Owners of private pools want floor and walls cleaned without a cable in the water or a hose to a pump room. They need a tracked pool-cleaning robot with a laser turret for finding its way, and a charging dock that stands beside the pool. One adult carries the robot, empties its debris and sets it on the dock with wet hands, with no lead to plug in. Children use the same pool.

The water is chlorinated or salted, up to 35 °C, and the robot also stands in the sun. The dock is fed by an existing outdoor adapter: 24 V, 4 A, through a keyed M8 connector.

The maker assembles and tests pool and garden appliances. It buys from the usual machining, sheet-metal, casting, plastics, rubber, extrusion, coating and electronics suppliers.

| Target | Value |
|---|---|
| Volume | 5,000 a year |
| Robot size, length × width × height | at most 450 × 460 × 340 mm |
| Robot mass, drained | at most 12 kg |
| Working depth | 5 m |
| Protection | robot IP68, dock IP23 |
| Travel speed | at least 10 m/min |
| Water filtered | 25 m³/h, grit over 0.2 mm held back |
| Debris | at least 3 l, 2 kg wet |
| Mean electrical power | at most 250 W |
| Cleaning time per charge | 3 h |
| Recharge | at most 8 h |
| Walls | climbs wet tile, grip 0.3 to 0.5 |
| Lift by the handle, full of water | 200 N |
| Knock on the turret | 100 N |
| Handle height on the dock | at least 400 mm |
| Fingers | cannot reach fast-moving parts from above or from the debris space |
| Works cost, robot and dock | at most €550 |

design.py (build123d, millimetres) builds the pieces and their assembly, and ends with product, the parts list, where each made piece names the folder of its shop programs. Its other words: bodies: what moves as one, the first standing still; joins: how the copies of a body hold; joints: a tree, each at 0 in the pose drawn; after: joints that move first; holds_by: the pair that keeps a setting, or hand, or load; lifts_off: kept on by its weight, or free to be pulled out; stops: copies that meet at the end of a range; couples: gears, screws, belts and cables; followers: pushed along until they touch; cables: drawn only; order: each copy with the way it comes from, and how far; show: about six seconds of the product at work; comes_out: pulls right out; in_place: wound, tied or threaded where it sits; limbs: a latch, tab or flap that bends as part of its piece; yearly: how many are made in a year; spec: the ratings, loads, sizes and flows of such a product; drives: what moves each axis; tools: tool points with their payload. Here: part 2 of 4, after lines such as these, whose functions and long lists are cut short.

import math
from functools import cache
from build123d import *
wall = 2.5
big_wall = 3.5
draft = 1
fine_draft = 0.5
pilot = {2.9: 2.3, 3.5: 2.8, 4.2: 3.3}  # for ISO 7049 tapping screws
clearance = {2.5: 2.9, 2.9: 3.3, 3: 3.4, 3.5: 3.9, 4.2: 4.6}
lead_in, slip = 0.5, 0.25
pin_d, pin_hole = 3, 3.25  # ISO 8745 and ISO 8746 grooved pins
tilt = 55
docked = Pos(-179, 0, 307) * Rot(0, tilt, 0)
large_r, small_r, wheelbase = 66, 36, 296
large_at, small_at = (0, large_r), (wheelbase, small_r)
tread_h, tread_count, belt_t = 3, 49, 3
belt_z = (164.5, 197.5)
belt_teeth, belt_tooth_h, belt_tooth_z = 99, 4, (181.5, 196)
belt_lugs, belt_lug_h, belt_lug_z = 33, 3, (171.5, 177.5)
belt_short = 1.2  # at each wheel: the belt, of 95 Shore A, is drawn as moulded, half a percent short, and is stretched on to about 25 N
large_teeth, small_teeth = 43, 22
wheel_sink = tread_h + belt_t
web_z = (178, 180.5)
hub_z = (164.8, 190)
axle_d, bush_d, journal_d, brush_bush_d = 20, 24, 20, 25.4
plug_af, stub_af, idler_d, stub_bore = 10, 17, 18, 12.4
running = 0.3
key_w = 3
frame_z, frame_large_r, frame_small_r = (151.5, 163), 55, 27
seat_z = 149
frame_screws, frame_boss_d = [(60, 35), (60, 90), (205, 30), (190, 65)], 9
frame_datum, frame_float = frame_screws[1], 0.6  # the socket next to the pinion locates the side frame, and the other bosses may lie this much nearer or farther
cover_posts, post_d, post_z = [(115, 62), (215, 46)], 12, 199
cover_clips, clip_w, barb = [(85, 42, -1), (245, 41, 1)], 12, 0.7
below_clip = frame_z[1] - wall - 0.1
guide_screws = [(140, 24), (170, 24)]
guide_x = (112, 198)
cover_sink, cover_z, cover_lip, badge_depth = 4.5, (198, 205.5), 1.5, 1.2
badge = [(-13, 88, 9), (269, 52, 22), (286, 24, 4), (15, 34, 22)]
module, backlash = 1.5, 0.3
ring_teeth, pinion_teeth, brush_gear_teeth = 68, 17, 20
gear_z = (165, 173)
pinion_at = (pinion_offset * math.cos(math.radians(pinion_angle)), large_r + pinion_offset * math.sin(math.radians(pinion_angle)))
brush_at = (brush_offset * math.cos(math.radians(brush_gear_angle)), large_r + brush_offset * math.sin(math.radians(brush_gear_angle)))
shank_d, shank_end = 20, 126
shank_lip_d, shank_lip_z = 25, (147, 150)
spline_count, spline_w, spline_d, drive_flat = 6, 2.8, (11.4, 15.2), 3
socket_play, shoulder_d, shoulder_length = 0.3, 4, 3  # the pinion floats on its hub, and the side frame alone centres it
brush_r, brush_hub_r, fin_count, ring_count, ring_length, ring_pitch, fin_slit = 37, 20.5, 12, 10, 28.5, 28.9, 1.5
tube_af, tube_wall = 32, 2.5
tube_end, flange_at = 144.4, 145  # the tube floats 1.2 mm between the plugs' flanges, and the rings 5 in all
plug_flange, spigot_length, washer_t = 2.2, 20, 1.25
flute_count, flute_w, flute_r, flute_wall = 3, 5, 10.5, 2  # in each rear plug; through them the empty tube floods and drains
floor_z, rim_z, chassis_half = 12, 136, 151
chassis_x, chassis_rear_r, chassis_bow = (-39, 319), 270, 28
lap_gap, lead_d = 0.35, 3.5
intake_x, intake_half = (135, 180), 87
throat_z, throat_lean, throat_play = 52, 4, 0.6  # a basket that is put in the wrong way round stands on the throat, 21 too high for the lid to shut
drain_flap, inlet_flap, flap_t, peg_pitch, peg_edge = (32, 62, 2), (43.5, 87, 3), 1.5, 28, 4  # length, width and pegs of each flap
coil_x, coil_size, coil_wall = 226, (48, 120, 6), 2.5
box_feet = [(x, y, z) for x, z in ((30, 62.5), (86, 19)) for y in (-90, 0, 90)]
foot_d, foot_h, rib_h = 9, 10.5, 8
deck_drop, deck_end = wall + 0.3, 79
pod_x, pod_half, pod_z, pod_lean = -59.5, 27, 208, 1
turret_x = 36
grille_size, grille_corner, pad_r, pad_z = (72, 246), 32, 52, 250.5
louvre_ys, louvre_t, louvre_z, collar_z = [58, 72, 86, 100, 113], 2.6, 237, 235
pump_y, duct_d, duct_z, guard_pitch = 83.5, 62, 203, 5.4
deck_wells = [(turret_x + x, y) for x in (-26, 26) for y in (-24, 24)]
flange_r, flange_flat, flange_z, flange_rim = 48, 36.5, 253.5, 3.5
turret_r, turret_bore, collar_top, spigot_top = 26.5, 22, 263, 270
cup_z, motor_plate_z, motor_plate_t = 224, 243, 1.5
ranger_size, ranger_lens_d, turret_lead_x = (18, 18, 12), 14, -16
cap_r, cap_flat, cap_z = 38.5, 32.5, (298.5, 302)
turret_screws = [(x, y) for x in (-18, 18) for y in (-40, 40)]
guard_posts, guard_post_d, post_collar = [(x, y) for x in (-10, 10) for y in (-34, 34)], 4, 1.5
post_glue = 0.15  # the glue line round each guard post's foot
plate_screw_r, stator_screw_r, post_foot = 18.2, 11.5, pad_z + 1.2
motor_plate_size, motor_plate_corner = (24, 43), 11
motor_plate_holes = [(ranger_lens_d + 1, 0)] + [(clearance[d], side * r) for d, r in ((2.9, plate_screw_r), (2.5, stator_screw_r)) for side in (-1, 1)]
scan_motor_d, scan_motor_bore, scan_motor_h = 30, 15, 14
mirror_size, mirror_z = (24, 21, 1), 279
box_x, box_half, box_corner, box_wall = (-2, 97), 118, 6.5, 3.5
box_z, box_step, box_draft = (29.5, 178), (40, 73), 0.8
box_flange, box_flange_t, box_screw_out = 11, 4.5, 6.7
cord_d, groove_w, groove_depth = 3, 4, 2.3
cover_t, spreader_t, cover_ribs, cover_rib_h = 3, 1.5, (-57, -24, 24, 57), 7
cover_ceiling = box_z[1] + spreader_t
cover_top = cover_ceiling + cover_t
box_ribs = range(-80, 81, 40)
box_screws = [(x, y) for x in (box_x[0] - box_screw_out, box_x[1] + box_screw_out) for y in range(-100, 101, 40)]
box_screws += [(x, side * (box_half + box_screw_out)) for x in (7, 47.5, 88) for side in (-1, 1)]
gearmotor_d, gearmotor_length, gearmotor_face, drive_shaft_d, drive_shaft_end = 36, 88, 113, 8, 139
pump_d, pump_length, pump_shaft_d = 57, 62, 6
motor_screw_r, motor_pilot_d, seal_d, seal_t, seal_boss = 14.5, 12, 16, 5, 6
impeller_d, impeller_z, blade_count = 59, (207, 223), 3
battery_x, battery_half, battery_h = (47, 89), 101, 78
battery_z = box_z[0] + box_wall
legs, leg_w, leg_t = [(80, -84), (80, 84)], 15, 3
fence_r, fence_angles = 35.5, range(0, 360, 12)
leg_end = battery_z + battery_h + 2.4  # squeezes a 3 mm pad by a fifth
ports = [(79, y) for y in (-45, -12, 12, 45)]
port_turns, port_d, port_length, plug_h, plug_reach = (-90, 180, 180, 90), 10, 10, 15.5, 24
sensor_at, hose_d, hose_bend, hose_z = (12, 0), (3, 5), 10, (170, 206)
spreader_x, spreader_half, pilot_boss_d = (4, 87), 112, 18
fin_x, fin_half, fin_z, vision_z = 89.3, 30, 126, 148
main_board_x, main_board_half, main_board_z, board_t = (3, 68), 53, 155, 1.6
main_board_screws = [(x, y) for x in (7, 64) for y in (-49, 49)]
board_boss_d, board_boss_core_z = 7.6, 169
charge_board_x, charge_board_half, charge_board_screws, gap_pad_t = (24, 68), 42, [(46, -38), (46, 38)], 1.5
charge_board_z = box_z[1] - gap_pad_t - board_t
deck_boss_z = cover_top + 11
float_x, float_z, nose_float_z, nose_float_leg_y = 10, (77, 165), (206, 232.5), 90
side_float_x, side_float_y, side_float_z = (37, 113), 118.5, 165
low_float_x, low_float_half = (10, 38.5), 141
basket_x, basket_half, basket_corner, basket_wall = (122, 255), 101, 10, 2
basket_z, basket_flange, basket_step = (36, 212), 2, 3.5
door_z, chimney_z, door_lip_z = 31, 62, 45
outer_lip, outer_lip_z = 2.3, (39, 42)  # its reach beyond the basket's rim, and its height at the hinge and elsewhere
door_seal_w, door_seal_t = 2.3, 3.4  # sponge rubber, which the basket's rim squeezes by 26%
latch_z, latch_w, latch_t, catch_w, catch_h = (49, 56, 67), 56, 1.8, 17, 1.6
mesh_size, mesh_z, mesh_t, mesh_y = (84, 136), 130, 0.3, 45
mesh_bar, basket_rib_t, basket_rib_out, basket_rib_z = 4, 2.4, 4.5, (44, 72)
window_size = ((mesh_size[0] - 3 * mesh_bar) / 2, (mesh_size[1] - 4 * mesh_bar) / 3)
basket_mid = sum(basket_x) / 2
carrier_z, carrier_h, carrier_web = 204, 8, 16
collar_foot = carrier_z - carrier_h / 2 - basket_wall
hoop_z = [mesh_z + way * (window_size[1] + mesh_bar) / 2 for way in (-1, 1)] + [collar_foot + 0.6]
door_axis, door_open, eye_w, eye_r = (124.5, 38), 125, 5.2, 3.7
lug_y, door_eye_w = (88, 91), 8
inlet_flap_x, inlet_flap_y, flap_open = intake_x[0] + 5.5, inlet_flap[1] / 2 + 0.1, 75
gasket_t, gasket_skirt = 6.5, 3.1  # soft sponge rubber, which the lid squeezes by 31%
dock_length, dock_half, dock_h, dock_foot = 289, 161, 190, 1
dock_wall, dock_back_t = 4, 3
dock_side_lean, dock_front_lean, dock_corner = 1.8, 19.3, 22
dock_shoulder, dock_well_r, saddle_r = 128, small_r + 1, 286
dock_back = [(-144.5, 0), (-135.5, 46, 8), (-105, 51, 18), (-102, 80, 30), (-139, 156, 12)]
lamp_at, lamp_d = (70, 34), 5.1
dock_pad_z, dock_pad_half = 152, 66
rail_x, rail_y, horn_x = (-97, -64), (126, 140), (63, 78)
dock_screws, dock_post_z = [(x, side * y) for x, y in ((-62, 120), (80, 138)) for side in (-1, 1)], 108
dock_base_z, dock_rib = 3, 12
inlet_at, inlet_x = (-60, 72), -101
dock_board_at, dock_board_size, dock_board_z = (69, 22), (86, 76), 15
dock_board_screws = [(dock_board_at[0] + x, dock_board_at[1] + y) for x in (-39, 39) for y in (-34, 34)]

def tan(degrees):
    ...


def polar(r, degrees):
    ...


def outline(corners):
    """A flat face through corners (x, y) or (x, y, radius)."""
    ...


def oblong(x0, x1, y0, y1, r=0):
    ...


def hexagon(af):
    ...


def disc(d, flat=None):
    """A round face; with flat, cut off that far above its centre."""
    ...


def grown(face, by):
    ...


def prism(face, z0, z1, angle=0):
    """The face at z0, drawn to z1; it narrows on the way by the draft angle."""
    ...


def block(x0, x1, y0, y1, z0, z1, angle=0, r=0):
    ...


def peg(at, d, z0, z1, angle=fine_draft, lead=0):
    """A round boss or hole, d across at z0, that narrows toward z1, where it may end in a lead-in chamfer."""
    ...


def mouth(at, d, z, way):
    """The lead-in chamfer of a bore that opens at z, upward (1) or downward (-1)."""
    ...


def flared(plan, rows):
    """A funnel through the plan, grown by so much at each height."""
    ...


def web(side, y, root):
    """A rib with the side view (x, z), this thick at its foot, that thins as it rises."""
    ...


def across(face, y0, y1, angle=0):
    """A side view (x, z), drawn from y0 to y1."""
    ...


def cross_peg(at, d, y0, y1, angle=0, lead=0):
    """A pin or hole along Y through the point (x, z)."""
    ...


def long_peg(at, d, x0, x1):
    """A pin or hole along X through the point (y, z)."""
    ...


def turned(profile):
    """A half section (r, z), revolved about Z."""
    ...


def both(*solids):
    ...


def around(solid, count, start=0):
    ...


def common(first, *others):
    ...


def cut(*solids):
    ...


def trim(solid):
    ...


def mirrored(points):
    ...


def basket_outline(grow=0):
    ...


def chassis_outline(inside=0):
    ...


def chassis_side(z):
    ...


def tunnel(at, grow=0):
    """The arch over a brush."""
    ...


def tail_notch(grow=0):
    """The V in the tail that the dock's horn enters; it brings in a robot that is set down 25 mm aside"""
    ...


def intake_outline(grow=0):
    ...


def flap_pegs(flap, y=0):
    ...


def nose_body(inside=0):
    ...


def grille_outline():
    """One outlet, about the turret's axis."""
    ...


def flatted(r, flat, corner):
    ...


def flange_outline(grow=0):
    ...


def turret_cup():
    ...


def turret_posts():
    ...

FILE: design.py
def make_turret_base():
    seat_r = turret_r - 3.1  # takes a 46 x 2 O-ring
    with BuildPart() as base:
        add(prism(flange_outline(), pad_z, flange_z, draft))
        add(peg((0, 0), 2 * turret_r + 0.3, flange_z - 1, collar_top, draft))
        # Spigot for the window, and the cup for motor and laser
        add([peg((0, 0), 2 * turret_r - 3.5, collar_top - 1, collar_top + 2, draft), peg((0, 0), 2 * seat_r + 0.1, collar_top, spigot_top, draft), peg((0, 0), 2 * turret_bore + 4.8, pad_z + 1, cup_z, lead=1)])
        cut(turret_cup(), peg((turret_lead_x, 0), lead_d + 0.1, cup_z - 1, cup_z + 4, 0))
        add(turret_posts())
        cut(*both(peg((0, plate_screw_r), pilot[2.9], motor_plate_z + 1, motor_plate_z - 8.7, 0), peg((0, plate_screw_r), 3.2, cup_z - 1, motor_plate_z - 11, draft)))
        cut(*[peg(at, 6.4, flange_z + 1, flange_z - 1.7, 0) for at in turret_screws], *[peg(at, clearance[2.9], pad_z - 1, flange_z, 0) for at in turret_screws])
        add([peg(at, guard_post_d + 3.6, flange_z - 0.2, flange_z + post_collar, 20) for at in guard_posts])
        cut(*[peg(at, guard_post_d + 2 * post_glue, flange_z + post_collar + 1, post_foot, 0) for at in guard_posts])
    return base.part


def make_turret_potting():
    """Seals the lead, and beds the laser ranger."""
    floor, half = cup_z + wall, ranger_size[0] / 2
    with BuildPart() as resin:
        add(common(turret_cup(), block(-30, 30, -30, 30, floor, floor + 5)))
        cut(*turret_posts(), block(-half, half, -half, half, floor - 1, floor + 6, r=2), peg((turret_lead_x, 0), lead_d + 0.1, cup_z, floor + 6, 0))
    return resin.part


def make_turret_window():
    slope, bore = (cap_z[0] - collar_top) * tan(draft), turret_r - 1.55
    with BuildPart() as window:
        # Its mouth opens wider than the O-ring, and leads it in at 18 degrees
        add(turned([(bore, collar_top + 2), (bore + 2 * tan(18), collar_top), (turret_r, collar_top), (turret_r - slope, cap_z[0], 2), (0, cap_z[0]), (0, cap_z[0] - 2), (bore - 0.9 - slope, cap_z[0] - 2, 1),
                    (bore - 1.1, spigot_top - 1), (bore - 0.06, spigot_top - 1.5)]))
    return window.part


def make_turret_cap():
    with BuildPart() as cap:
        add(prism(flatted(cap_r, cap_flat, 20), *cap_z, draft))
        chamfer(cap.faces().sort_by(Axis.Z)[-1].edges(), 0.6)
        add([peg(at, guard_post_d, post_foot, cap_z[0] + 1, -fine_draft) for at in guard_posts])
    return cap.part


# ---------------------------------------------------------------- tracks

track_slope = math.degrees(math.atan2(large_r - small_r, wheelbase))
track_span = math.dist(large_at, small_at)


def belt_ends(short=0):
    """Both wheels' axes, each moved this far toward the other."""
    step = Vector(*polar(short, -track_slope))
    return Vector(*large_at) + step, Vector(*small_at) - step


def teardrop(large, small, short=0):
    """The outline round both wheels' axes, at these radii."""
    spread, (front, rear) = math.degrees(math.acos((large - small) / (track_span - 2 * short))), belt_ends(short)
    big = [front + Vector(*polar(large, a - track_slope)) for a in (spread, 180, -spread)]
    little = [rear + Vector(*polar(small, a - track_slope)) for a in (-spread, 0, spread)]
    return Face(Wire([Edge.make_three_point_arc(*big), Edge.make_line(big[2], little[0]), Edge.make_three_point_arc(*little), Edge.make_line(little[2], big[0])]))


def along_belt(sink, count, phase=0):
    """Even places round the belt, this far under the treads' tips, with y pointing outward."""
    large, small = large_r - sink, small_r - sink
    (front, rear), span = belt_ends(belt_short), track_span - 2 * belt_short
    wrap = math.pi - math.acos((large - small) / span)
    flat = span * math.sin(wrap)
    length = 2 * (large * wrap + flat + small * (math.pi - wrap))
    for k in range(count):
        run = (k + phase) * length / count
        side, run = (1, run) if run < length / 2 else (-1, length - run)
        straight = min(max(run - large * wrap, 0), flat)
        turn = min(run / large, wrap) + max(run - large * wrap - flat, 0) / small
        normal = 180 - track_slope - side * math.degrees(turn)
        share = straight / flat
        centre = front * (1 - share) + rear * share
        yield Pos(centre + Vector(*polar(large + (small - large) * share, normal))) * Rot(0, 0, normal - 90)


def belt_cog(height, z0, z1):
    return prism(outline([(-2, 0), (-1.2, -belt_t / 2 - height), (1.2, -belt_t / 2 - height), (2, 0)]), z0, z1)


def lug_places():
    """Midway between two teeth."""
    return along_belt(tread_h + belt_t / 2, belt_lugs, 0.5)


def make_track():
    tread = prism(outline([(-3, -1), (3, -1), (1.3, tread_h, 0.8), (-1.3, tread_h, 0.8)]), *belt_z)
    with BuildPart() as track:
        add(prism(teardrop(large_r - tread_h, small_r - tread_h, belt_short), *belt_z))
        cut(prism(teardrop(large_r - wheel_sink, small_r - wheel_sink, belt_short), belt_z[0] - 1, belt_z[1] + 1))
        add([place * tread for place in along_belt(tread_h, tread_count, 0.5)])
        # The wheels' webs run between the teeth and a row of guide lugs, which keeps the belt on
        tooth, lug = belt_cog(belt_tooth_h, *belt_tooth_z), belt_cog(belt_lug_h, *belt_lug_z)
        add([place * tooth for place in along_belt(tread_h + belt_t / 2, belt_teeth)] + [place * lug for place in lug_places()])
    return track.part


def cover_body(drop=0, inside=0):
    """The shallow cone from the cover's rim to its flat."""
    rim = teardrop(large_r - cover_sink - inside, small_r - cover_sink - inside).outer_wire().edges()
    big, little = rim.filter_by(GeomType.CIRCLE).sort_by(Axis.X)
    parts = lambda arc, cuts: [arc.trim(a, b) for a, b in zip([0, *cuts], [*cuts, 1])]
    low = Wire([*rim.filter_by(GeomType.LINE), *parts(big, [0.55, 0.7]), *parts(little, [0.55, 0.72])]).moved(Pos(0, 0, cover_z[0] + cover_lip - drop))
    return Solid.make_loft([low, outline(badge).outer_wire().moved(Pos(0, 0, cover_z[1] - drop))], ruled=True)


def clip_x(z):
    """How far the catching face of a clip stands out at z."""
    return (z - frame_z[1] + wall) * tan(1.4)


def make_side_cover_near():
    with BuildPart() as cover:
        add([prism(teardrop(large_r - cover_sink, small_r - cover_sink), cover_z[0], cover_z[0] + cover_lip), cover_body()])
        cut(cover_body(cover_lip + 2.1, 1), prism(outline([(x, y, r - 0.8) for x, y, r in badge]), cover_z[1] + 0.6, cover_z[1] - badge_depth, 50))
        # Sockets and clips
        inner = cover_z[1] - 3
        add([peg(at, post_d + 3.4, inner, post_z - 4) for at in cover_posts])
        cut(*[peg(at, post_d, post_z - 5, post_z) for at in cover_posts], *[peg(at, post_d - 2, post_z - 1, inner - 0.7) for at in cover_posts])
        for x, y, way in cover_clips:
            side = [(clip_x(inner), inner), (0, below_clip), (barb, below_clip), (barb, below_clip - 0.6), (-0.7, below_clip - 4), (-1.5, below_clip - 4), (-2, inner)]
            add(Solid.make_loft([Wire.make_polygon([(x + way * u, y + edge * (clip_w / 2 - (inner - z) * tan(fine_draft)), z) for u, z in side]) for edge in (-1, 1)], ruled=True))
    return cover.part


def make_side_cover_far():
    return mirror(make_side_cover_near(), Plane.XY)


# ---------------------------------------------------------------- dock


def dock_point(x, z):
    """A point of the robot's side view, as it lies over the dock."""
    point = (docked * Pos(x, 0, z)).position
    return point.X, point.Z


def dock_back_edge(inside=0):
    """The S-shaped line of the dock's back panel, from the floor up, this far in from its outer face."""
    (x0, z0), *bends, (x1, z1, _) = dock_back
    shift = 0.3 + inside * 1.05
    moved = [(x + shift, z + lift * inside, r + grow * inside) for (x, z, r), lift, grow in zip(bends, (-0.7, -0.8, 0.1), (-1, 1, 1))]
    return [(x0 + shift, z0), *moved, (x1 + shift, z1)]


@cache
def dock_body(inside=0):
    """The dock's outer shape; with inside, the room in it, which is open below and behind."""
    def ring(z):
        x, y = dock_length / 2 - z * tan(dock_front_lean) - inside * 1.06, dock_half - z * tan(dock_side_lean) - inside
        return outline([(-170, -y), (x, -y, dock_corner - inside), (x, y, dock_corner - inside), (-170, y)]).outer_wire().moved(Pos(0, 0, z))

    r, (well_x, well_z) = dock_well_r + inside, dock_point(*small_at)
    ramp_top = dock_point(141 + inside, small_r - r)
    ramp_end = (well_x + r + 0.1, well_z - (r + 0.1) * tan(tilt) - r / math.cos(math.radians(tilt)))
    roof = Vector(*dock_back[-1][:2]) + Vector(0.64, -0.77) * inside
    beyond = roof + (roof - Vector(*ramp_top)) * 0.5
    top = [(*ramp_top, 7 - inside), (ramp_end[0] - 2, ramp_end[1] + 2 * tan(tilt), r - 1.5), (well_x + r + 1.5, dock_shoulder - inside, 4.5 - inside), (160, dock_shoulder - inside), (160, -10)]
    back = [(beyond.X, -10), (beyond.X, beyond.Y)] if inside else [(dock_back[0][0] - 2, -10), *dock_back[1:]]
    axis_x = chassis_x[1] - chassis_rear_r
    seat = lambda z: chassis_rear_r - (rim_z - z) * tan(draft) + inside
    saddle = turned([(0, 62 - inside), (seat(62 - inside), 62 - inside), (seat(96 - inside / 2), 96 - inside / 2), (saddle_r + inside, 115 - inside / 2), (saddle_r + inside, 200), (0, 200)]).rotate(Axis.Z, 180)
    pad = block(-100, dock_point(coil_x + coil_size[0] / 2 + 6, floor_z)[0] - inside, -dock_pad_half + inside, dock_pad_half - inside, dock_pad_z - inside, 70, -2)
    rail = block(rail_x[0] + inside, rail_x[1] - inside, rail_y[0] + inside, rail_y[1] - inside, dock_h - inside, 80, -2)
    with BuildPart() as body:
        add(Solid.make_loft([ring(dock_foot - bool(inside)), ring(dock_h + 5)], ruled=True))
        trim(across(outline(back + top), -200, 200))
        cut(common(docked * Pos(axis_x, 0, 0) * saddle, block(40, 200, -200, 200, 0, 200)))
        # Coil pad with a thin face, two rails that keep the robot from tipping back, and the horn that centres it
        add([common(rise, docked * block(100, 300, -145, 145, -20, floor_z - depth)) for rise, depth in ((pad, inside * coil_wall / dock_wall), *[(each, inside) for each in both(rail)])])
        add(common(docked * tail_notch(-0.5 - inside), block(horn_x[0] + inside, horn_x[1] - inside, -60, 60, dock_shoulder, 70, -draft) + block(horn_x[0] + inside, horn_x[1] - inside, -60, 60, dock_shoulder, dock_h, draft)))
    return body.part


def lamp_hole():
    y, z = lamp_at
    return Solid.make_cylinder(lamp_d / 2, 14, Plane((dock_length / 2 - z * tan(dock_front_lean) - 8, y, z), z_dir=(1, 0, 0)))


def make_dock_shell():
    with BuildPart() as dock:
        add(dock_body())
        cut(dock_body(dock_wall), lamp_hole())
        # Bosses for the base
        add([common(peg(at, 8, dock_post_z, dock_h, -fine_draft), dock_body(dock_wall / 2)) for at in dock_screws])
        cut(*[common(peg(at, pilot[3.5] + 0.15, dock_post_z - 1, dock_h), dock_body(dock_wall)) for at in dock_screws])
    return dock.part


def make_dock_back():
    with BuildPart() as back:
        add(across(outline(dock_back_edge() + dock_back_edge(dock_back_t)[::-1]), -170, 170))
        trim(dock_body(dock_wall + 0.05))
        # Flat seat for the 24 V inlet, high under the overhang
        add(long_peg(inlet_at, 27, inlet_x - 1, inlet_x + dock_back_t))
        cut(long_peg(inlet_at, 22, inlet_x - 20, inlet_x), long_peg(inlet_at, port_d + 0.2, inlet_x - 1, inlet_x + 5), block(-160, -120, -170, 170, -5, dock_foot + 1))
    return back.part


def dock_base_outline(inside=0):
    gap = dock_wall + 0.3 + inside
    x, y = dock_length / 2 - (dock_base_z + dock_wall) * tan(dock_front_lean) - gap * 1.06, dock_half - 10 * tan(dock_side_lean) - gap
    return outline([(dock_back[0][0] + 5 + inside, -y), (x, -y, dock_corner - gap), (x, y, dock_corner - gap), (dock_back[0][0] + 5 + inside, y)])


def make_dock_base():
    top = dock_base_z + dock_wall
    with BuildPart() as base:
        add(prism(dock_base_outline(), dock_base_z, top))
        add([block(-133, 124, y - 1.2, y + 1.2, top - 1, top + dock_rib, draft) for y in (-104, -20, 64, 104)] + [block(x - 1.2, x + 1.2, -150, 150, top - 1, top + dock_rib, draft) for x in (-90, -35, 22, 116)])
        add([peg(at, 14, dock_post_z, top - 1, -draft) for at in dock_screws] + [peg(at, 6.5, dock_board_z, top - 1, -draft) for at in dock_board_screws])
        cut(*[peg(at, 9, dock_post_z - wall, dock_base_z - 1, -draft) for at in dock_screws], *[peg(at, clearance[3.5], dock_post_z - 4, dock_post_z + 1, 0) for at in dock_screws])
        cut(*[peg(at, pilot[2.9], dock_board_z + 1, top - 0.5, 0) for at in dock_board_screws])
    return base.part


# ---------------------------------------------------------------- wheels, gears and brushes


def gear_outline(teeth, ring=False, grow=0):
    """Involute teeth of 20 degrees, one on +x. For a ring gear this is its hollow."""
    pitch_r = module * teeth / 2
    base_r = pitch_r * math.cos(math.radians(20))
    low, high = (pitch_r - 0.8 * module + grow, pitch_r + 1.25 * module + grow) if ring else (pitch_r - 1.25 * module, pitch_r + module)
    roll = lambda r: math.degrees(math.tan(math.acos(base_r / r)) - math.acos(base_r / r))
    half = lambda r: 90 / teeth + math.degrees((backlash / 4 + grow) / pitch_r) * (1 if ring else -1) + roll(pitch_r) - roll(max(r, base_r))
    start, edges = max(low, base_r), []
    flank = [start, (2 * start + high) / 3, high]
    for k in range(teeth):
        at = 360 * k / teeth
        back, face = [[polar(r, at + side * half(r)) for r in flank] for side in (-1, 1)]
        roots = [polar(low, at + turn) for turn in (-half(low), half(low), 360 / teeth - half(low))]
        tooth = [Edge.make_three_point_arc(*back), Edge.make_line(back[-1], face[-1]), Edge.make_three_point_arc(*face[::-1])]
        if start > low:
            tooth = [Edge.make_line(roots[0], back[0]), *tooth, Edge.make_line(face[0], roots[1])]
        edges += [*tooth, Edge.make_line(*roots[1:])]
    return Face(Wire(edges))


def sprocket_outline(r, teeth):
    """Teeth for the belt, with a gap on +x."""
    root, step = r - belt_tooth_h - belt_short, 360 / teeth
    flank = [(root, -1.9), (r, -1.1), (r, 1.1), (root, 1.9)]
    return outline([polar(at, (k + 0.5) * step + math.degrees(run / at)) for k in range(teeth) for at, run in flank])


rim_depth = belt_tooth_h + belt_short + 2.3


def key_block(r0, r1, z0, z1, play=0):
    return block(-key_w / 2 - play, key_w / 2 + play, r0, r1, z0, z1, fine_draft)


def make_large_wheel():
    r, middle = large_r - wheel_sink, sum(web_z) / 2
    ring_root = module * (ring_teeth / 2 + 1.25)
    with BuildPart() as wheel:
        add([peg((0, 0), 2 * r - 0.3, middle, z, 3) for z in web_z])
        add(prism(sprocket_outline(r, large_teeth), middle, belt_tooth_z[1], fine_draft))
        cut(peg((0, 0), 2 * (r - rim_depth), web_z[1], belt_tooth_z[1] + 1, -draft))
        # Ring gear
        add(peg((0, 0), 2 * ring_root + 4.8, middle, gear_z[0], draft))
        cut(Solid.make_loft([gear_outline(ring_teeth, True, grow).outer_wire().moved(Pos(0, 0, z)) for z, grow in ((gear_z[0] - 1, 0.12), (web_z[0], -0.05))], ruled=True))
        # Hub, spokes and windows
        add([peg((0, 0), bush_d + 6, middle, z, draft) for z in (hub_z[0], hub_z[1] - running)])
        add(around(block(13, r - rim_depth + 1, -0.9, 0.9, middle, hub_z[1] - 2, fine_draft), 8, 22.5))
        cut(*around(prism(outline([(24, -6, 3), (42, -13.5, 4), (42, 13.5, 4), (24, 6, 3)]), web_z[0] - 1, web_z[1] + 1), 4))
        cut(peg((0, 0), bush_d + running, hub_z[0] - 0.3, hub_z[1]), mouth((0, 0), bush_d + running, hub_z[0], -1))
    return wheel.part


def small_wheel(bore, end):
    r, middle, hub = small_r - wheel_sink, sum(web_z) / 2, idler_d + 6
    drum = 2 * (r - belt_lug_h - belt_short - 0.4)
    with BuildPart() as wheel:
        add([peg((0, 0), 2 * r - 0.3, middle, z, 3) for z in web_z] + [peg((0, 0), drum, middle, gear_z[0], draft)])
        add(prism(sprocket_outline(r, small_teeth), middle, belt_tooth_z[1], fine_draft))
        cut(peg((0, 0), 2 * (r - rim_depth), web_z[1], belt_tooth_z[1] + 1, -draft), peg((0, 0), drum - 5, web_z[0], gear_z[0] - 1, -draft))
        add([peg((0, 0), hub, middle, hub_z[0] - 0.4), peg((0, 0), hub, middle, end)])
        add(around(block(hub / 2 - 1, r - rim_depth + 1, -0.8, 0.8, middle, end - 2, fine_draft), 6, 30))
        cut(prism(bore, hub_z[0] - 0.8, hub_z[1] + 1, fine_draft))
    return wheel.part


def make_small_wheel():
    return small_wheel(hexagon(stub_af + 0.15), hub_z[1])


def make_idler_wheel():
    return small_wheel(disc(idler_d + running), hub_z[1] - running)


def make_wheel_bush():
    with BuildPart() as bush:
        add([peg((0, 0), bush_d + 5, frame_z[1], hub_z[0] - running, 0), peg((0, 0), bush_d, hub_z[0] - running, hub_z[1], lead=lead_in)])
        cut(peg((0, 0), axle_d + slip, frame_z[1], hub_z[1]), mouth((0, 0), axle_d + slip, frame_z[1], -1))
        add(block(-key_w / 2, key_w / 2, axle_d / 2 - 1.2, axle_d / 2 + 0.5, hub_z[1] - 6, hub_z[1]))
    return bush.part


def make_wheel_disc():
    with BuildPart() as keeper:
        add(peg((0, 0), bush_d + 5, hub_z[1], hub_z[1] + wall, 0))
        add(peg((0, -5), 2.4, hub_z[1] + 1, hub_z[1] - 2, 0))
        cut(peg((0, 0), clearance[3.5], hub_z[1] - 1, hub_z[1] + 4, 0))
    return keeper.part


def make_brush_bush():
    face = flange_at + plug_flange + running
    with BuildPart() as bush:
        add([peg((0, 0), brush_bush_d + 5.6, face, seat_z, 0), peg((0, 0), brush_bush_d, seat_z, hub_z[0] - 0.8, lead=lead_in)])
        add(key_block(journal_d / 2 + 1, brush_bush_d / 2 + 1.3, seat_z - 0.5, seat_z + 4))
        cut(peg((0, 0), journal_d + running, face, hub_z[0]), mouth((0, 0), journal_d + running, face, -1))
    return bush.part


def spline_outline(grow=0):
    root, tip, half = spline_d[0] / 2 + grow, spline_d[1] / 2 + grow, spline_w / 2 + grow
    tooth = [(math.sqrt(r * r - half * half), side * half) for r, side in ((root, -1), (tip, -1), (tip, 1), (root, 1))]
    return outline([tuple(Vector(*corner).rotate(Axis.Z, 360 * k / spline_count))[:2] for k in range(spline_count) for corner in tooth])


def make_pinion_hub():
    """Steel takes the load of the shaft's flat, and spreads it over straight splines, which do not wedge the acetal open."""
    end = drive_shaft_end - running
    with BuildPart() as hub:
        add(prism(spline_outline(), shank_end, end))
        cut(prism(disc(drive_shaft_d + 0.06, drive_flat + 0.03), shank_end - 1, end + 1), mouth((0, 0), drive_shaft_d - 0.3, shank_end, -1))
    return hub.part


def make_pinion():
    with BuildPart() as pinion:
        add([prism(gear_outline(pinion_teeth), *gear_z), peg((0, 0), shank_d, gear_z[0], shank_end, 0.6, lead_in)])
        cut(peg((0, 0), shank_d - 2 * wall, gear_z[1] + 1, drive_shaft_end + wall))
        cut(prism(spline_outline(socket_play / 2), drive_shaft_end, shank_end - 1, -fine_draft), peg((0, 0), spline_d[1] + 1, shank_end - 0.1, shank_end + 2.5, 45))
        cut(peg((0, 0), shoulder_d + 2 * socket_play, drive_shaft_end - 1, drive_shaft_end + 4, 0))
    return pinion.part


def make_pinion_lip():
    """Glued into the chassis's wall, it keeps grit from passing round the shank. Drawn as fitted: its lip grips the shank."""
    (low, high), r = shank_lip_z, shank_lip_d / 2
    grip = shank_d / 2 - (gear_z[0] - low - 0.8) * tan(0.6)
    with BuildPart() as lip:
        add(turned([(grip, low), (r, low), (r, high), (r - 1.2, high), (r - 1.2, low + 0.8), (grip, low + 0.8)]))
    return lip.part


def make_brush_gear():
    with BuildPart() as gear:
        add([prism(gear_outline(brush_gear_teeth), *gear_z), peg((0, 0), 15, gear_z[0] + 1, hub_z[0] - 0.4, 0)])
        cut(peg((0, 0), 21.6, gear_z[1] + 1, gear_z[0] + wall, 2) - peg((0, 0), 15, gear_z[0] + 2, gear_z[1] + 2, 2))
        cut(prism(hexagon(plug_af + 0.15), hub_z[0] - 0.8, gear_z[1] + 1, fine_draft))
    return gear.part


def brush_plug(stub, end):
    shoulder, start, af = hub_z[0] - 0.4, flange_at - spigot_length, tube_af - 2 * tube_wall - 0.1
    with BuildPart() as plug:
        add([prism(hexagon(af), flange_at, start, fine_draft), peg((0, 0), 2 * brush_hub_r, flange_at, flange_at + plug_flange, 0)])
        add([peg((0, 0), journal_d, flange_at + plug_flange, shoulder, lead=lead_in), prism(stub, shoulder, end, fine_draft)])
        chamfer([edge for way in (0, -1) for edge in plug.faces().sort_by(Axis.Z)[way].edges()], lead_in)
        cut(prism(hexagon(af - 4.6), start, flange_at - 1, fine_draft))
        if end > gear_z[1]:
            # A wheel's stub carries on the journal's wall without a step inside, and ends in the boss for the screw
            cut(peg((0, 0), stub_bore, flange_at - 2, end - wall) - peg((0, 0), 7, end, end - 9))
            # Flutes run along every other flat and out through the flange; the spigot's wall goes round behind them
            half, middle = flute_w / 2, flange_at + plug_flange / 2
            add(around(block(-half - flute_wall, half + flute_wall, flute_r - flute_wall, af / 2 - 1, flange_at, start, fine_draft), flute_count))
            for z in (start - 1, flange_at + plug_flange + 1):
                cut(*around(block(-half, half, flute_r, brush_hub_r + 1, middle, z, -fine_draft), flute_count))
        else:
            cut(peg((0, 0), journal_d - 5, flange_at - 2, shoulder - wall))
        cut(peg((0, 0), pilot[3.5], shoulder - 3, end + 1, 0))
    return plug.part


def make_front_plug():
    return brush_plug(hexagon(plug_af), gear_z[1])


def make_drive_plug():
    return brush_plug(hexagon(stub_af), hub_z[1])


def make_idler_plug():
    return brush_plug(disc(idler_d), hub_z[1])


def make_brush_tube():
    with BuildPart() as tube:
        add(prism(hexagon(tube_af), -tube_end, tube_end))
        cut(prism(hexagon(tube_af - 2 * tube_wall), -tube_end - 1, tube_end + 1))
    return tube.part


def make_brush_ring():
    fin = prism(outline([(brush_hub_r - 1, -1.4), (brush_r, -0.7), (brush_r, 0.7), (brush_hub_r - 1, 1.4)]), fin_slit / 2, ring_length - fin_slit / 2)
    with BuildPart() as ring:
        add(peg((0, 0), 2 * brush_hub_r, 0, ring_length, 0))
        add(around(fin, fin_count, 15))
        cut(prism(hexagon(tube_af), -1, ring_length + 1))
    return ring.part


def clip_notches(grow=0):
    return [block(x - 5 - grow, x + 5 + grow, 0, 20, frame_z[0] - 1, frame_z[1] - wall - 0.5 + grow, 2) for x, _, _ in cover_clips]


def frame_seat(at, d, z0, z1, angle=fine_draft):
    """Round at the side frame's datum; elsewhere a slot that points at the datum, since frame and chassis shrink and warm unequally."""
    if at == frame_datum:
        return peg(at, d, z0, z1, angle)
    with BuildSketch() as slot:
        SlotCenterToCenter(2 * frame_float, d, rotation=math.degrees(math.atan2(at[1] - frame_datum[1], at[0] - frame_datum[0])))
    return prism(Pos(*at) * slot.face(), z0, z1, angle)


def make_side_frame_near():
    plate, bushes = frame_z[1] - wall, (brush_at, small_at)
    with BuildPart() as frame:
        add(prism(teardrop(frame_large_r, frame_small_r), frame_z[0], frame_z[1], draft))
        cut(prism(teardrop(frame_large_r - wall, frame_small_r - wall), frame_z[0] - 1, plate, draft))
        inner = prism(teardrop(frame_large_r - 1, frame_small_r - 1), frame_z[0], frame_z[1])
        ribs = [block(x - 0.8, x + 0.8, 0, 130, plate + 1, frame_z[0] + 1, draft) for x in (42, 100, 155, 228, 265)] + [block(-60, 282, 50.2, 51.8, plate + 1, frame_z[0] + 1, draft)]
        ribs += [block(-0.8, 0.8, 51, 130, plate + 1, frame_z[0] + 1, draft), block(-60, 42, large_r - 0.8, large_r + 0.8, plate + 1, frame_z[0] + 1, draft), peg(large_at, axle_d + 0.4, plate + 1, frame_z[0] + 0.9)]
        add([common(rib, inner) for rib in ribs])
        # Seats for the brush bushes and the pinion, sockets for the chassis's bosses
        add([peg(at, brush_bush_d + 5.2, plate + 1, seat_z) for at in bushes] + [peg(pinion_at, shank_d + 5, plate + 1, frame_z[0])])
        add([frame_seat(at, frame_boss_d + 4.2, plate + 1, plate - 4) for at in frame_screws])
        cut(*[frame_seat(at, frame_boss_d + 0.3, plate - 5, plate) for at in frame_screws], *[frame_seat(at, clearance[3.5], plate - 1, frame_z[1] + 1, 0) for at in frame_screws])
        # Stub axle, and posts for cover and guide
        add([peg(large_at, axle_d, frame_z[1], hub_z[1], lead=lead_in)] + [peg(at, post_d + 0.3, frame_z[1], post_z, lead=lead_in) for at in cover_posts] + [peg(at, 10, frame_z[1], belt_tooth_z[0]) for at in guide_screws])
        cut(peg(large_at, axle_d - 5.4, frame_z[0], hub_z[1] - wall), *[peg(at, post_d - 4.5, frame_z[0], post_z - wall) for at in cover_posts], *[peg(at, 5.4, frame_z[0], belt_tooth_z[0] - 9) for at in guide_screws])
        add(peg(large_at, 7, hub_z[1] - 1, hub_z[1] - 12))
        cut(peg(large_at, pilot[3.5], hub_z[1] + 1, hub_z[1] - 13, 0), *[peg(at, pilot[3.5], belt_tooth_z[0] + 1, belt_tooth_z[0] - 10, 0) for at in guide_screws])
        cut(Pos(*large_at) * block(-key_w / 2 - 0.1, key_w / 2 + 0.1, axle_d / 2 - 1.3, axle_d, hub_z[1] - 6.2, hub_z[1] + 1), peg((0, large_r - 5), 2.6, hub_z[1] + 1, hub_z[1] - wall - 1, 0))
        cut(*[peg(at, brush_bush_d + slip, seat_z, frame_z[1] + 1) for at in bushes], *[Pos(*at) * key_block(10, brush_bush_d / 2 + 3.8, seat_z - 1, seat_z + 4.2, 0.1) for at in bushes], peg(pinion_at, shank_d + running, frame_z[1] + 0.5, frame_z[0] - 1))
        cut(*[mouth(at, brush_bush_d + slip, seat_z, -1) for at in bushes], mouth(pinion_at, shank_d + running, frame_z[1], 1))
        # Slots for the cover's clips, and notches through which a screwdriver frees them
        cut(*clip_notches())
        cut(*[block(*sorted((x + way * 0.12, x - way * 2.6)), y - clip_w / 2, y + clip_w / 2, plate - 0.01, frame_z[1] + 1) for x, y, way in cover_clips])
    return frame.part


def make_side_frame_far():
    return mirror(make_side_frame_near(), Plane.XY)


def guide_outline(inside=0):
    (x0, x1), low = guide_x, wheel_sink + belt_tooth_h + 0.3
    return outline([(x0 + 14, low + inside, 20 - inside), (x1 - 14, low + inside, 20 - inside), (x1 - inside * 2, low + 8, 4 - inside), (x1 - 18, 32 - inside, 8 - inside), (x0 + 18, 32 - inside, 8 - inside), (x0 + inside * 2, low + 8, 4 - inside)])


def make_track_guide():
    with BuildPart() as guide:
        add(prism(guide_outline(), belt_tooth_z[0], belt_tooth_z[1], fine_draft))
        cut(prism(guide_outline(2), belt_tooth_z[0] + wall, belt_tooth_z[1] + 1, -fine_draft))
        cut(*[peg(at, clearance[3.5], belt_tooth_z[0] - 1, belt_tooth_z[1], 0) for at in guide_screws])
    return guide.part


# ---------------------------------------------------------------- motor box and pumps


def box_outline(grow=0):
    return oblong(box_x[0] - grow, box_x[1] + grow, -box_half - grow, box_half + grow, box_corner + grow)

def box_body(inside=0, top=box_z[1]):
    hull = prism(box_outline(-inside + (top - box_z[1]) * tan(box_draft)), top, box_z[0] + inside, box_draft)
    return hull - block(-20, box_step[0] + inside, -130, 130, box_step[1] + inside, 10, -draft)


def motor_screws(at, start=45):
    return [(at[0] + u, at[1] + v) for u, v in (polar(motor_screw_r, start + 90 * k) for k in range(4))]


motor_seat = gearmotor_face + box_wall


def make_motor_box():
    top = box_z[1]
    with BuildPart() as box:
        add([box_body(), prism(box_outline(box_flange), top, top - box_flange_t, draft)])
        add([peg(at, 7, top - 1, top - 12, draft) for at in box_screws] + [peg((x, y), foot_d, z + foot_h + 1, z, draft, lead_in) for x, y, z in box_feet])
        # Ribs against the water's pressure, and seal housings for the drive shafts
        for x, way, low in ((box_x[0], -1, box_step[1] + 12), (box_x[1], 1, box_z[0] + 6)):
            rib = [(x - way * 2, top - 2), (x + way * (box_flange - 1), top - 2), (x + way * 3, low), (x - way * 3, low)]
            add([Solid.make_loft([Wire.make_polygon([(u, y + side * (2.1 - (top - z) * 0.009), z) for u, z in rib]) for side in (-1, 1)], ruled=True) for y in box_ribs])
        add(both(cross_peg(pinion_at, seal_d + 5.4, motor_seat - 1, motor_seat + seal_boss, draft)))
        cut(box_body(box_wall, top + 1))
        # Ribs that stiffen the long walls and locate the battery
        ribs = [block(battery_x[1] + 0.2, box_x[1] - 1, y - 1, y + 1, battery_z - 1, battery_z + 60, fine_draft) for y in (-60, 0, 60)]
        ribs += [block(box_step[0] + 2, battery_x[0] - 0.2, y - 1, y + 1, battery_z - 1, box_step[1], fine_draft) for y in (-60, 0, 60)]
        ribs += both(*[block(x - 1, x + 1, battery_half + 0.2, box_half - 1, battery_z - 1, battery_z + 40, fine_draft) for x in (58, 78)])
        add([common(rib, box_body(box_wall / 2)) for rib in ribs])
        cut(prism(box_outline(0.5 + groove_w / 2), top + 1, top - groove_depth) - prism(box_outline(0.5 - groove_w / 2), top + 2, top - 4))
        cut(*[peg(at, pilot[3.5], top + 1, top - 10.5, 0) for at in box_screws], *[peg((x, y), pilot[4.2], z - 1, z + foot_h + 0.8, 0) for x, y, z in box_feet])
        # Two upright lands on the leaning wall, pilot and screw holes for each gearmotor
        add(both(*[block(x - 3.2, x + 3.2, gearmotor_face, gearmotor_face + 2, box_step[1] + 1, z + 3.2) for x, z in motor_screws(pinion_at)[:2]]))
        seat = [cross_peg(pinion_at, motor_pilot_d + 0.1, gearmotor_face - 1, motor_seat + 2), cross_peg(pinion_at, seal_d, motor_seat + seal_boss - seal_t, motor_seat + 8)]
        seat += [cross_peg(pinion_at, seal_d + 2 * lead_in + 0.4, motor_seat + seal_boss + 0.2, motor_seat + seal_boss - lead_in - 0.3, 45)]
        seat += [cross_peg(at, d, y0, y1) for at in motor_screws(pinion_at) for d, y0, y1 in ((clearance[3], gearmotor_face - 1, motor_seat + 1), (6.6, motor_seat - 0.2, motor_seat + 8))]
        cut(*both(*seat))
    return box.part


pumps = [(turret_x, -pump_y), (turret_x, pump_y)]


seal_floor = cover_top + seal_boss - seal_t
pump_screws = [hole for at in pumps for hole in motor_screws(at)]
# Each blind hole of the cover: its place, the screw, where it starts and its depth
cover_pilots = [(at, 3.5, deck_boss_z, -11) for at in deck_wells] + [(at, 2.9, main_board_z + board_t, 9) for at in main_board_screws] + [(at, 2.9, charge_board_z + board_t, 8.6) for at in charge_board_screws]


def make_box_cover():
    """Of the box's own plastic, so that no metal but stainless steel meets the pool's water."""
    low, top = box_z[1], cover_top + seal_boss
    with BuildPart() as cover:
        add(prism(box_outline(box_flange), low, cover_top, draft))
        cut(prism(box_outline(-box_wall - 2.2), cover_ceiling, low - 1, -draft))
        # Wet side: ribs against the water's pressure, seal housings, bosses for the deck and over the charger's screws, and pins that keep fingers from the ducts' inlets
        rib = [(box_x[0] - 2, cover_top - 1), (box_x[1] + 2, cover_top - 1), (box_x[1] - 10, cover_top + cover_rib_h), (box_x[0] + 10, cover_top + cover_rib_h)]
        add([web(rib, y, 2.4) for y in cover_ribs] + [peg(at, seal_d + 5.4, cover_top - 1, top, draft) for at in pumps])
        add([peg(at, 8, deck_boss_z, cover_top - 1, -draft) for at in deck_wells] + [peg(at, board_boss_d, cover_top - 1, cover_top + 5, draft) for at in charge_board_screws])
        add(both(*[Pos(*pumps[1]) * peg(polar(fence_r, angle), 4, cover_top - 1, duct_z + 2, 1.5) for angle in fence_angles]))
        # Dry side: lips that locate it, seats for the motors' pilots, legs that hold the battery down, bosses for the boards
        side, front = box_half - box_wall - 0.2, box_x[0] + box_wall + 0.2
        add(both(block(62, 86, side - 1.9, side, low, low - 2, 5), block(front, front + 1.9, 15, 40, low, low - 2, 5)) + [peg(at, pilot_boss_d, cover_ceiling + 1, low + 0.1, draft) for at in pumps])
        add([Pos(*at) * arm for at in legs for arm in around(block(-leg_w / 2, leg_w / 2, -leg_t / 2, leg_t / 2, cover_ceiling + 1, leg_end, fine_draft), 4)[:2]])
        add([peg(at, board_boss_d, z, cover_ceiling + 1, -draft) for at, _, z, depth in cover_pilots if depth > 0])
        cut(*[peg(at, board_boss_d - 2.8, cover_top + 1, board_boss_core_z, draft) for at in main_board_screws])
        cut(*[peg(at, pilot[screw], z - math.copysign(1, depth), z + depth, 0) for at, screw, z, depth in cover_pilots])
        cut(*[peg(at, d, low - 1, cover_top + 0.01, -fine_draft) for places, d in ((box_screws, clearance[3.5]), ((*ports, sensor_at), port_d + 0.2), (pump_screws, clearance[3])) for at in places])
        for at in pumps:
            cut(peg(at, motor_pilot_d + 0.1, low - 1, top, 0), mouth(at, motor_pilot_d + 0.1, low + 0.1, -1), peg(at, seal_d, seal_floor, top + 1, 0), mouth(at, seal_d, top, 1))
    return cover.part


def spreader_corners(fin_end):
    """The outline of the heat spreader, notched for the cover's legs and front bosses, with its fin laid flat up to fin_end."""
    (front, back), leg, boss = spreader_x, legs[1], main_board_screws[1]
    notch = lambda at, half, edge, way: [(edge, at[1] + way * half, 1), (at[0] - way * half, at[1] + way * half, 3), (at[0] - way * half, at[1] - way * half, 3), (edge, at[1] - way * half, 1)]
    half = [(fin_end, fin_half), (back, fin_half, 0.7), *notch(leg, leg_w / 2 + 1, back, 1)[::-1], (back, spreader_half, 3), (front, spreader_half, 3), *notch(boss, board_boss_d / 2 + 1, front, -1)[::-1]]
    return half + mirrored(half)


spreader_holes = [(at, d) for places, d in ((pumps, pilot_boss_d + 0.6), (pump_screws, clearance[3]), ((*ports, sensor_at), port_d + 0.6), (main_board_screws[2:] + charge_board_screws, board_boss_d + 1.6)) for at in places]


def make_heat_spreader():
    """Lies dry under the cover, in thermal paste. Pump motors, charger and computer bear on it, and the pumps draw the pool's water over the cover."""
    bend, low, outer = fin_x - spreader_t, box_z[1], fin_x + spreader_t
    with BuildPart() as spreader:
        add(prism(outline(spreader_corners(bend)), low, cover_ceiling))
        add(across(outline([(bend, low), (fin_x, low, spreader_t), (fin_x, fin_z), (outer, fin_z), (outer, cover_ceiling, 2 * spreader_t), (bend, cover_ceiling)]), -fin_half, fin_half))
        cut(*[peg(at, d, low - 1, cover_ceiling + 1, 0) for at, d in spreader_holes])
    return spreader.part


def blade_section(r, low=None):
    """The blade at radius r, which lifts the water as it turns anticlockwise; with low, all that lies under its middle, down to there."""
    z0, z1 = impeller_z[0] + 1, impeller_z[1] - 4
    half, thick = 3 + 0.5 * r, 3.6 - 0.055 * r
    if low is None:
        return Wire.make_polygon([(r, half, z0), (r, -half, z1 - thick), (r, -half, z1), (r, half, z0 + thick)])
    return Wire.make_polygon([(r, half + 0.6, low), (r, -half - 0.6, low), (r, -half - 0.2, z1 - thick / 2), (r, half + 0.2, z0 + thick / 2)])


def make_impeller():
    seat = impeller_z[0] + 9
    with BuildPart() as impeller:
        add(around(Solid.make_loft([blade_section(4), blade_section(impeller_d / 2 + 1)], ruled=True), blade_count))
        trim(peg((0, 0), impeller_d, *impeller_z, 0))
        add(peg((0, 0), 12.8, *impeller_z, draft))
        cut(prism(disc(pump_shaft_d + 0.02, 2.51), seat, impeller_z[0] - 1, -0.6), peg((0, 0), clearance[3], seat - 1, seat + 4, 0), peg((0, 0), 7.4, impeller_z[1] + 1, seat + wall))
        cut(mouth((0, 0), pump_shaft_d + 0.2, impeller_z[0], -1))
    return impeller.part


guard_z = collar_z - 4


def make_pump_duct():
    r, top = duct_d / 2, collar_z - 2
    with BuildPart() as duct:
        add(prism(grown(grille_outline(), 3.6), top, collar_z + 1.5, -draft))
        cut(prism(grown(grille_outline(), 2.15), collar_z, collar_z + 2))
        add(Pos(0, pump_y) * turned([(0, duct_z), (r + 1.9, duct_z), (r + 2.3, top + 1), (0, top + 1)]))
        cut(Pos(0, pump_y) * turned([(0, duct_z - 1), (r + 1, duct_z - 1), (r + 0.3, duct_z + 2), (r, guard_z), (r + 0.1, collar_z + 1), (0, collar_z + 1)]))
        # Cross-braced bars, whose 4 mm slots keep a child's finger from the impeller
        bars = [block(-r - 2, r + 2, pump_y + k * guard_pitch - 0.8, pump_y + k * guard_pitch + 0.8, guard_z, collar_z - 0.2, 1.5) for k in range(-5, 6)]
        bars += [block(x - 0.8, x + 0.8, pump_y - r - 2, pump_y + r + 2, guard_z, collar_z - 0.2, 1.5) for x in (-r / 3, r / 3)]
        add([common(bar, peg((0, pump_y), duct_d + 2, duct_z, collar_z, 0)) for bar in bars])
    return duct.part


def make_float():
    """Fills the bay ahead of the motor box."""
    low, top = float_z
    with BuildPart() as foam:
        add(prism(chassis_outline(big_wall - (top - rim_z) * tan(draft)), top, low, draft))
        trim(block(-60, float_x, -170, 170, top, low, draft))
        cut(prism(box_outline(0.5), top, low - 1, -draft), *[block(box_x[0] - box_flange + 0.5, 0, y - 2.6, y + 2.6, top, low - 1, -draft) for y in box_ribs])
    return foam.part


def make_nose_float():
    """Lies round the ducts, and reaches down ahead of the motor box on both sides of the camera."""
    low, top = nose_float_z
    with BuildPart() as foam:
        add(common(nose_body(wall), block(-60, deck_end - 2, -170, 170, float_z[1] + 1, top, draft)))
        cut(block(box_x[0] - box_flange - 1, 100, -170, 170, low, float_z[1], -draft), block(-70, -4, -pod_half - 1, pod_half + 1, hose_z[1] + 4, float_z[1], -draft))
        cut(*both(block(-70, 100, nose_float_leg_y, 170, low, float_z[1], -draft)))
        holes = [(at, duct_d + 6) for at in pumps] + [((turret_x, 0), 2 * turret_bore + 5)] + [(at, 12.8) for at in deck_wells]
        cut(*[peg(at, d, top + 1, low - 1, -draft) for at, d in holes], block(-10, turret_x, -5, 5, hose_z[1] + 4, low - 1, -draft))
    return foam.part


def make_low_float():
    """Lies under the motor box's step, between the front brush's arch and the battery."""
    top, floor = box_step[1] - 0.5, floor_z + big_wall
    with BuildPart() as foam:
        add(block(*low_float_x, -low_float_half, low_float_half, top, floor, draft))
        cut(tunnel(brush_at, 3), *[block(x - 8, x + 12, y - 8, y + 8, top + 1, floor - 1, -draft, 3) for x, y, _ in box_feet[:3]])
        cut(*[block(0, x, y - 9, y + 9, z - 4, floor - 1, -draft) for x, y, z in box_feet[:3]])
    return foam.part


brush_float_end = flange_at - spigot_length - 1


def make_brush_float():
    with BuildPart() as foam:
        add(prism(hexagon(tube_af - 2 * tube_wall), -brush_float_end, brush_float_end))
    return foam.part


side_float_out = chassis_side(side_float_z) - big_wall


def make_side_float():
    with BuildPart() as foam:
        add(block(*side_float_x, side_float_y, side_float_out, side_float_z, floor_z + big_wall + rib_h, draft, 6))
    return foam.part


# ---------------------------------------------------------------- scanner


def make_motor_plate():
    with BuildPart() as plate:
        with BuildSketch():
            RectangleRounded(*motor_plate_size, motor_plate_corner)
            for d, y in motor_plate_holes:
                with Locations((0, y)):
                    Circle(d / 2, mode=Mode.SUBTRACT)
        extrude(amount=motor_plate_t)
    return plate.part


scan_motor_z = motor_plate_z + motor_plate_t
rotor_top = scan_motor_z + scan_motor_h


def make_mirror_head():
    floor = rotor_top + 2
    with BuildPart() as head:
        add(peg((0, 0), scan_motor_d + 4, rotor_top - 2.8, floor, draft))
        cut(peg((0, 0), scan_motor_d + 0.1, rotor_top - 6, rotor_top, 0), peg((0, 0), scan_motor_bore, rotor_top - 1, floor + 1, 0))
        cheek = [(-9.5, floor - 1), (9.5, floor - 1), (9, mirror_z + 9), (-9, mirror_z - 9)]
        add(both(web(cheek, mirror_size[1] / 2 - 1.2, 2.4)))
    return head.part


# ---------------------------------------------------------------- basket and flaps


def basket_in(z):
    """How far the basket's walls have drawn in at this height."""
    return (basket_z[1] - z) * tan(draft)


def basket_plan(z, inside=0):
    """The basket's outline under its collar."""
    gap = basket_in(z) + inside
    return oblong(basket_x[0] + basket_step + gap, basket_x[1] - basket_step - gap, gap - basket_half, basket_half - gap, basket_corner - gap)


def basket_body(inside=0, past=0):
    top, ledge = basket_z[1] + past, collar_foot + inside
    return prism(basket_outline(past * tan(draft) - inside), top, ledge, draft) + prism(basket_plan(ledge, inside), ledge, basket_z[0] - past, draft)


def mesh_places():
    """Each mesh panel's middle on the inner face of a wall, with z pointing in."""
    gap = basket_wall + basket_in(mesh_z)
    walls = [((basket_x[0] + basket_step + gap, y), 90) for y in (-mesh_y, mesh_y)] + [((basket_x[1] - basket_step - gap, y), -90) for y in (-mesh_y, mesh_y)]
    walls += [((basket_mid, basket_half - gap), 0), ((basket_mid, gap - basket_half), 180)]
    return [Pos(x, y, mesh_z) * Rot(0, 0, turn) * Rot(90 - draft, 0, 0) for (x, y), turn in walls]


def basket_windows(place):
    width, height = window_size
    across_bar = (width + mesh_bar) / 2
    return [place * block(x - width / 2, x + width / 2, y - height / 2, y + height / 2, -basket_wall - 1, 0.5, r=3) for x in (-across_bar, across_bar) for y in (-height - mesh_bar, 0, height + mesh_bar)]


def basket_hoop(z):
    """A rib round the basket, behind a row of bars or at its collar; it thins outward."""
    root, tip = basket_rib_t / 2, basket_rib_t / 2 - 0.15
    rows = [(basket_plan(z, 1), -root), (basket_outline(basket_rib_out), -tip), (basket_outline(basket_rib_out), tip), (basket_plan(z, 1), root)]
    return Solid.make_loft([plan.outer_wire().moved(Pos(0, 0, z + rise)) for plan, rise in rows], ruled=True)


def basket_stay(reach, step, foot, y=0):
    """An upright rib on a wall that faces +x, whose collar lies at reach. Its ramps lead the hoops past the tray's edge."""
    top, out = collar_foot + 8, reach + basket_rib_out + 0.1
    inside = lambda z: reach - step - basket_in(z) - 1
    side = [(inside(foot), foot), (inside(foot) + 1, foot), (out, foot + 22), (out, collar_foot + 2), (reach - 0.5, top), (inside(top), top)]
    return Solid.make_loft([Wire.make_polygon([(x, y + way * (basket_rib_t / 2 - (x - inside(top)) * tan(draft)), z) for x, z in side]) for way in (-1, 1)], ruled=True)


def basket_back(z):
    """The outer face of the basket's rear wall."""
    return basket_x[1] - basket_step - basket_in(z)


def basket_pin_holes():
    return both(cross_peg(door_axis, pin_hole, lug_y[0] - 1, lug_y[1] + 1), cross_peg((basket_mid, carrier_z), pin_hole, basket_half - 7, basket_half + 1))


door_stop = eye_r + 0.3
door_eye_y = (lug_y[0] - running - door_eye_w, lug_y[0] - running)


def make_basket():
    with BuildPart() as basket:
        add([basket_body(), prism(basket_outline(basket_flange), basket_z[1] - basket_wall, basket_z[1])])
        # Hoops and stays carry the pumps' 10 kPa when the mesh is clogged; those beside the latch also keep its lip from hooking under the tray
        centre, half_length, (low, high) = Pos(basket_mid, 0), basket_x[1] - basket_mid, basket_rib_z
        add([basket_hoop(z) for z in hoop_z] + both(*[centre * Rot(0, 0, 90) * basket_stay(basket_half, 0, high, x) for x in (-mesh_y, mesh_y)]))
        add([centre * Rot(0, 0, turn) * basket_stay(half_length, basket_step, high if (turn, y) == (0, 0) else low, y) for turn in (0, 180) for y in (-mesh_y, 0, mesh_y)])
        cut(basket_body(basket_wall, 1))
        cut(*[window for place in mesh_places() for window in basket_windows(place)])
        # Hinge lugs, ramped so that they slide past the tray's edge, and a shelf over each that stops the door
        (x, z), face = door_axis, basket_x[0] + basket_step + basket_in(basket_z[0])
        lug = outline([(face + 1, basket_z[0]), (x, basket_z[0]), (x - door_stop, z), (x - door_stop, z + door_stop + 2), (face - 0.3, z + 28), (face + 1, z + 28)])
        add(both(across(lug, *lug_y), cross_peg(door_axis, 2 * eye_r, *lug_y), block(x - door_stop, face + 1, door_eye_y[0], lug_y[1], z + door_stop, z + door_stop + 2)))
        cut(*basket_pin_holes())
        # Ramped catch for the door's loop
        low, high = latch_z[0] + 1, latch_z[1] - 0.2
        back = basket_back(high)
        add(across(outline([(back - 1, low - 1), (back + catch_h, high - 1), (back + catch_h, high), (back - 1, high)]), -catch_w / 2, catch_w / 2))
    return basket.part


def latch_line(out=0):
    """The inner face of the door's loop, from its root up to its finger lip."""
    knee = latch_z[1] + 4
    return [(basket_back(z) + running + out + flare, z) for z, flare in ((door_z, 0), (knee, 0), (latch_z[2], 3))]


def chimney_bore(grow=0):
    """Its bevelled mouth finds the throat from 5 mm off."""
    return flared(intake_outline, [(door_z - 1, grow + 2), (door_z + 1.3, grow - 0.3), (chimney_z + 1, grow - 0.3 - (chimney_z - door_z - 0.3) * tan(throat_lean))])


def make_basket_door():
    top, rim, (x, z) = door_z + wall, basket_z[0], door_axis
    front, back = basket_x[0] + basket_step + basket_in(rim), basket_back(rim)
    with BuildPart() as door:
        # Plate that shuts under the whole rim. Its outer lip keeps the walls on the seal when the pumps press them outward
        add(prism(basket_plan(rim, -outer_lip), top, door_z))
        fence = lambda height: prism(basket_plan(rim, -outer_lip), top, height, fine_draft) - flared(lambda grow: basket_plan(rim, -grow), [(top - 1, running), (outer_lip_z[0], running + 0.05), (outer_lip_z[1] + 1, running + 1.2)])
        add([common(fence(outer_lip_z[0]), block(100, front, -door_eye_y[0] - 1, door_eye_y[0] + 1, door_z, chimney_z)), common(fence(outer_lip_z[1]), block(intake_x[0] + 5, 300, -120, 120, door_z, chimney_z, draft))])
        cut(block(back, back + 5, -latch_w / 2 - 2, latch_w / 2 + 2, door_z - 1, chimney_z, -draft))
        # Lip inside the walls, and stiffening ribs
        lip = prism(basket_plan(rim, door_seal_w + 0.1), top - 1, door_lip_z, fine_draft) - prism(basket_plan(rim, door_seal_w + 2.1), top - 2, door_lip_z + 1, -fine_draft)
        add([common(lip, block(intake_x[0] + 2, 300, -120, 120, door_z, chimney_z, draft))] + [block(intake_x[1], back - 3, y - 0.8, y + 0.8, top - 1, top + 6, draft) for y in (-75, -25, 25, 75)])
        # Chimney with one clear mouth, 33 by 169, and a ledge for the inlet flaps' pegs
        add(prism(intake_outline(wall - 0.3), top - 1, chimney_z, throat_lean))
        cut(chimney_bore() - block(100, inlet_flap_x + peg_edge, -100, 100, chimney_z - big_wall, chimney_z + 2))
        cut(*both(*[peg((inlet_flap_x, y), 3, chimney_z - big_wall - 1, chimney_z + 1, 0) for y in flap_pegs(inlet_flap, inlet_flap_y)]))
        # Eyes, each with a flat that meets the basket's shelf when the door is wide open
        touch, along = Vector(x, z) + Vector(*polar(door_stop, door_open + 90)), Vector(*polar(1, door_open + 180))
        flat = [touch + along * run for run in (0, (door_z - touch.Y) / along.Y)]
        arm = outline([(x - eye_r + 0.2, z), *[(point.X, point.Y) for point in flat], (front + 1, door_z), (front + 1, top), (x + eye_r - 0.2, top), (x + eye_r - 0.2, z)])
        add(both(across(arm, *door_eye_y), cross_peg(door_axis, 2 * eye_r, *door_eye_y)))
        cut(*both(cross_peg(door_axis, pin_d - 0.05, door_eye_y[1] - eye_w, door_eye_y[1] + 1)))
        # Loop outside the rear wall, which a finger pulls off the catch
        add([block(back - 2, back + 1, -latch_w / 2, latch_w / 2, door_z, top), across(outline(latch_line() + latch_line(latch_t)[::-1]), -latch_w / 2, latch_w / 2)])
        cut(block(back, back + 8, -catch_w / 2 - 1, catch_w / 2 + 1, *latch_z[:2]))
    return door.part


def make_door_seal():
    with BuildPart() as seal:
        add(prism(basket_plan(basket_z[0]), 0, door_seal_t))
        cut(prism(basket_plan(basket_z[0], door_seal_w), -1, door_seal_t + 1))
    return seal.part


carrier_half = basket_half - basket_wall - 0.6


def make_basket_carrier():
    low, front = carrier_z - carrier_h / 2, basket_x[0] + basket_wall + 0.9
    half = [(front, carrier_half, 9), (basket_mid + 5, carrier_half, 1), (basket_mid + 5, carrier_half - 4, 1), (front + 4, carrier_half - 4, 6)]
    with BuildPart() as carrier:
        add(prism(outline(half + mirrored(half)), low, low + carrier_h, fine_draft))
        add(block(front + 2, front + carrier_web, 2.5 - carrier_half, carrier_half - 2.5, low, low + 3, r=7))
        add(both(block(basket_mid - 4, basket_mid + 4, carrier_half - eye_w, carrier_half - 2, low, low + carrier_h, fine_draft)))
        cut(*both(cross_peg((basket_mid, carrier_z), pin_d - 0.05, carrier_half - eye_w - 0.5, carrier_half + 1)))
    return carrier.part


def make_basket_gasket():
    """Stretched over the basket's flange, and held by a bead under it."""
    low = -basket_wall - gasket_skirt
    with BuildPart() as gasket:
        add(prism(basket_outline(basket_flange + gasket_skirt), low, gasket_t))
        cut(prism(basket_outline(-basket_wall), -1, gasket_t + 1), prism(basket_outline(basket_flange), -basket_wall, 0), prism(basket_outline(basket_flange - 0.8), low - 1, -1))
    return gasket.part
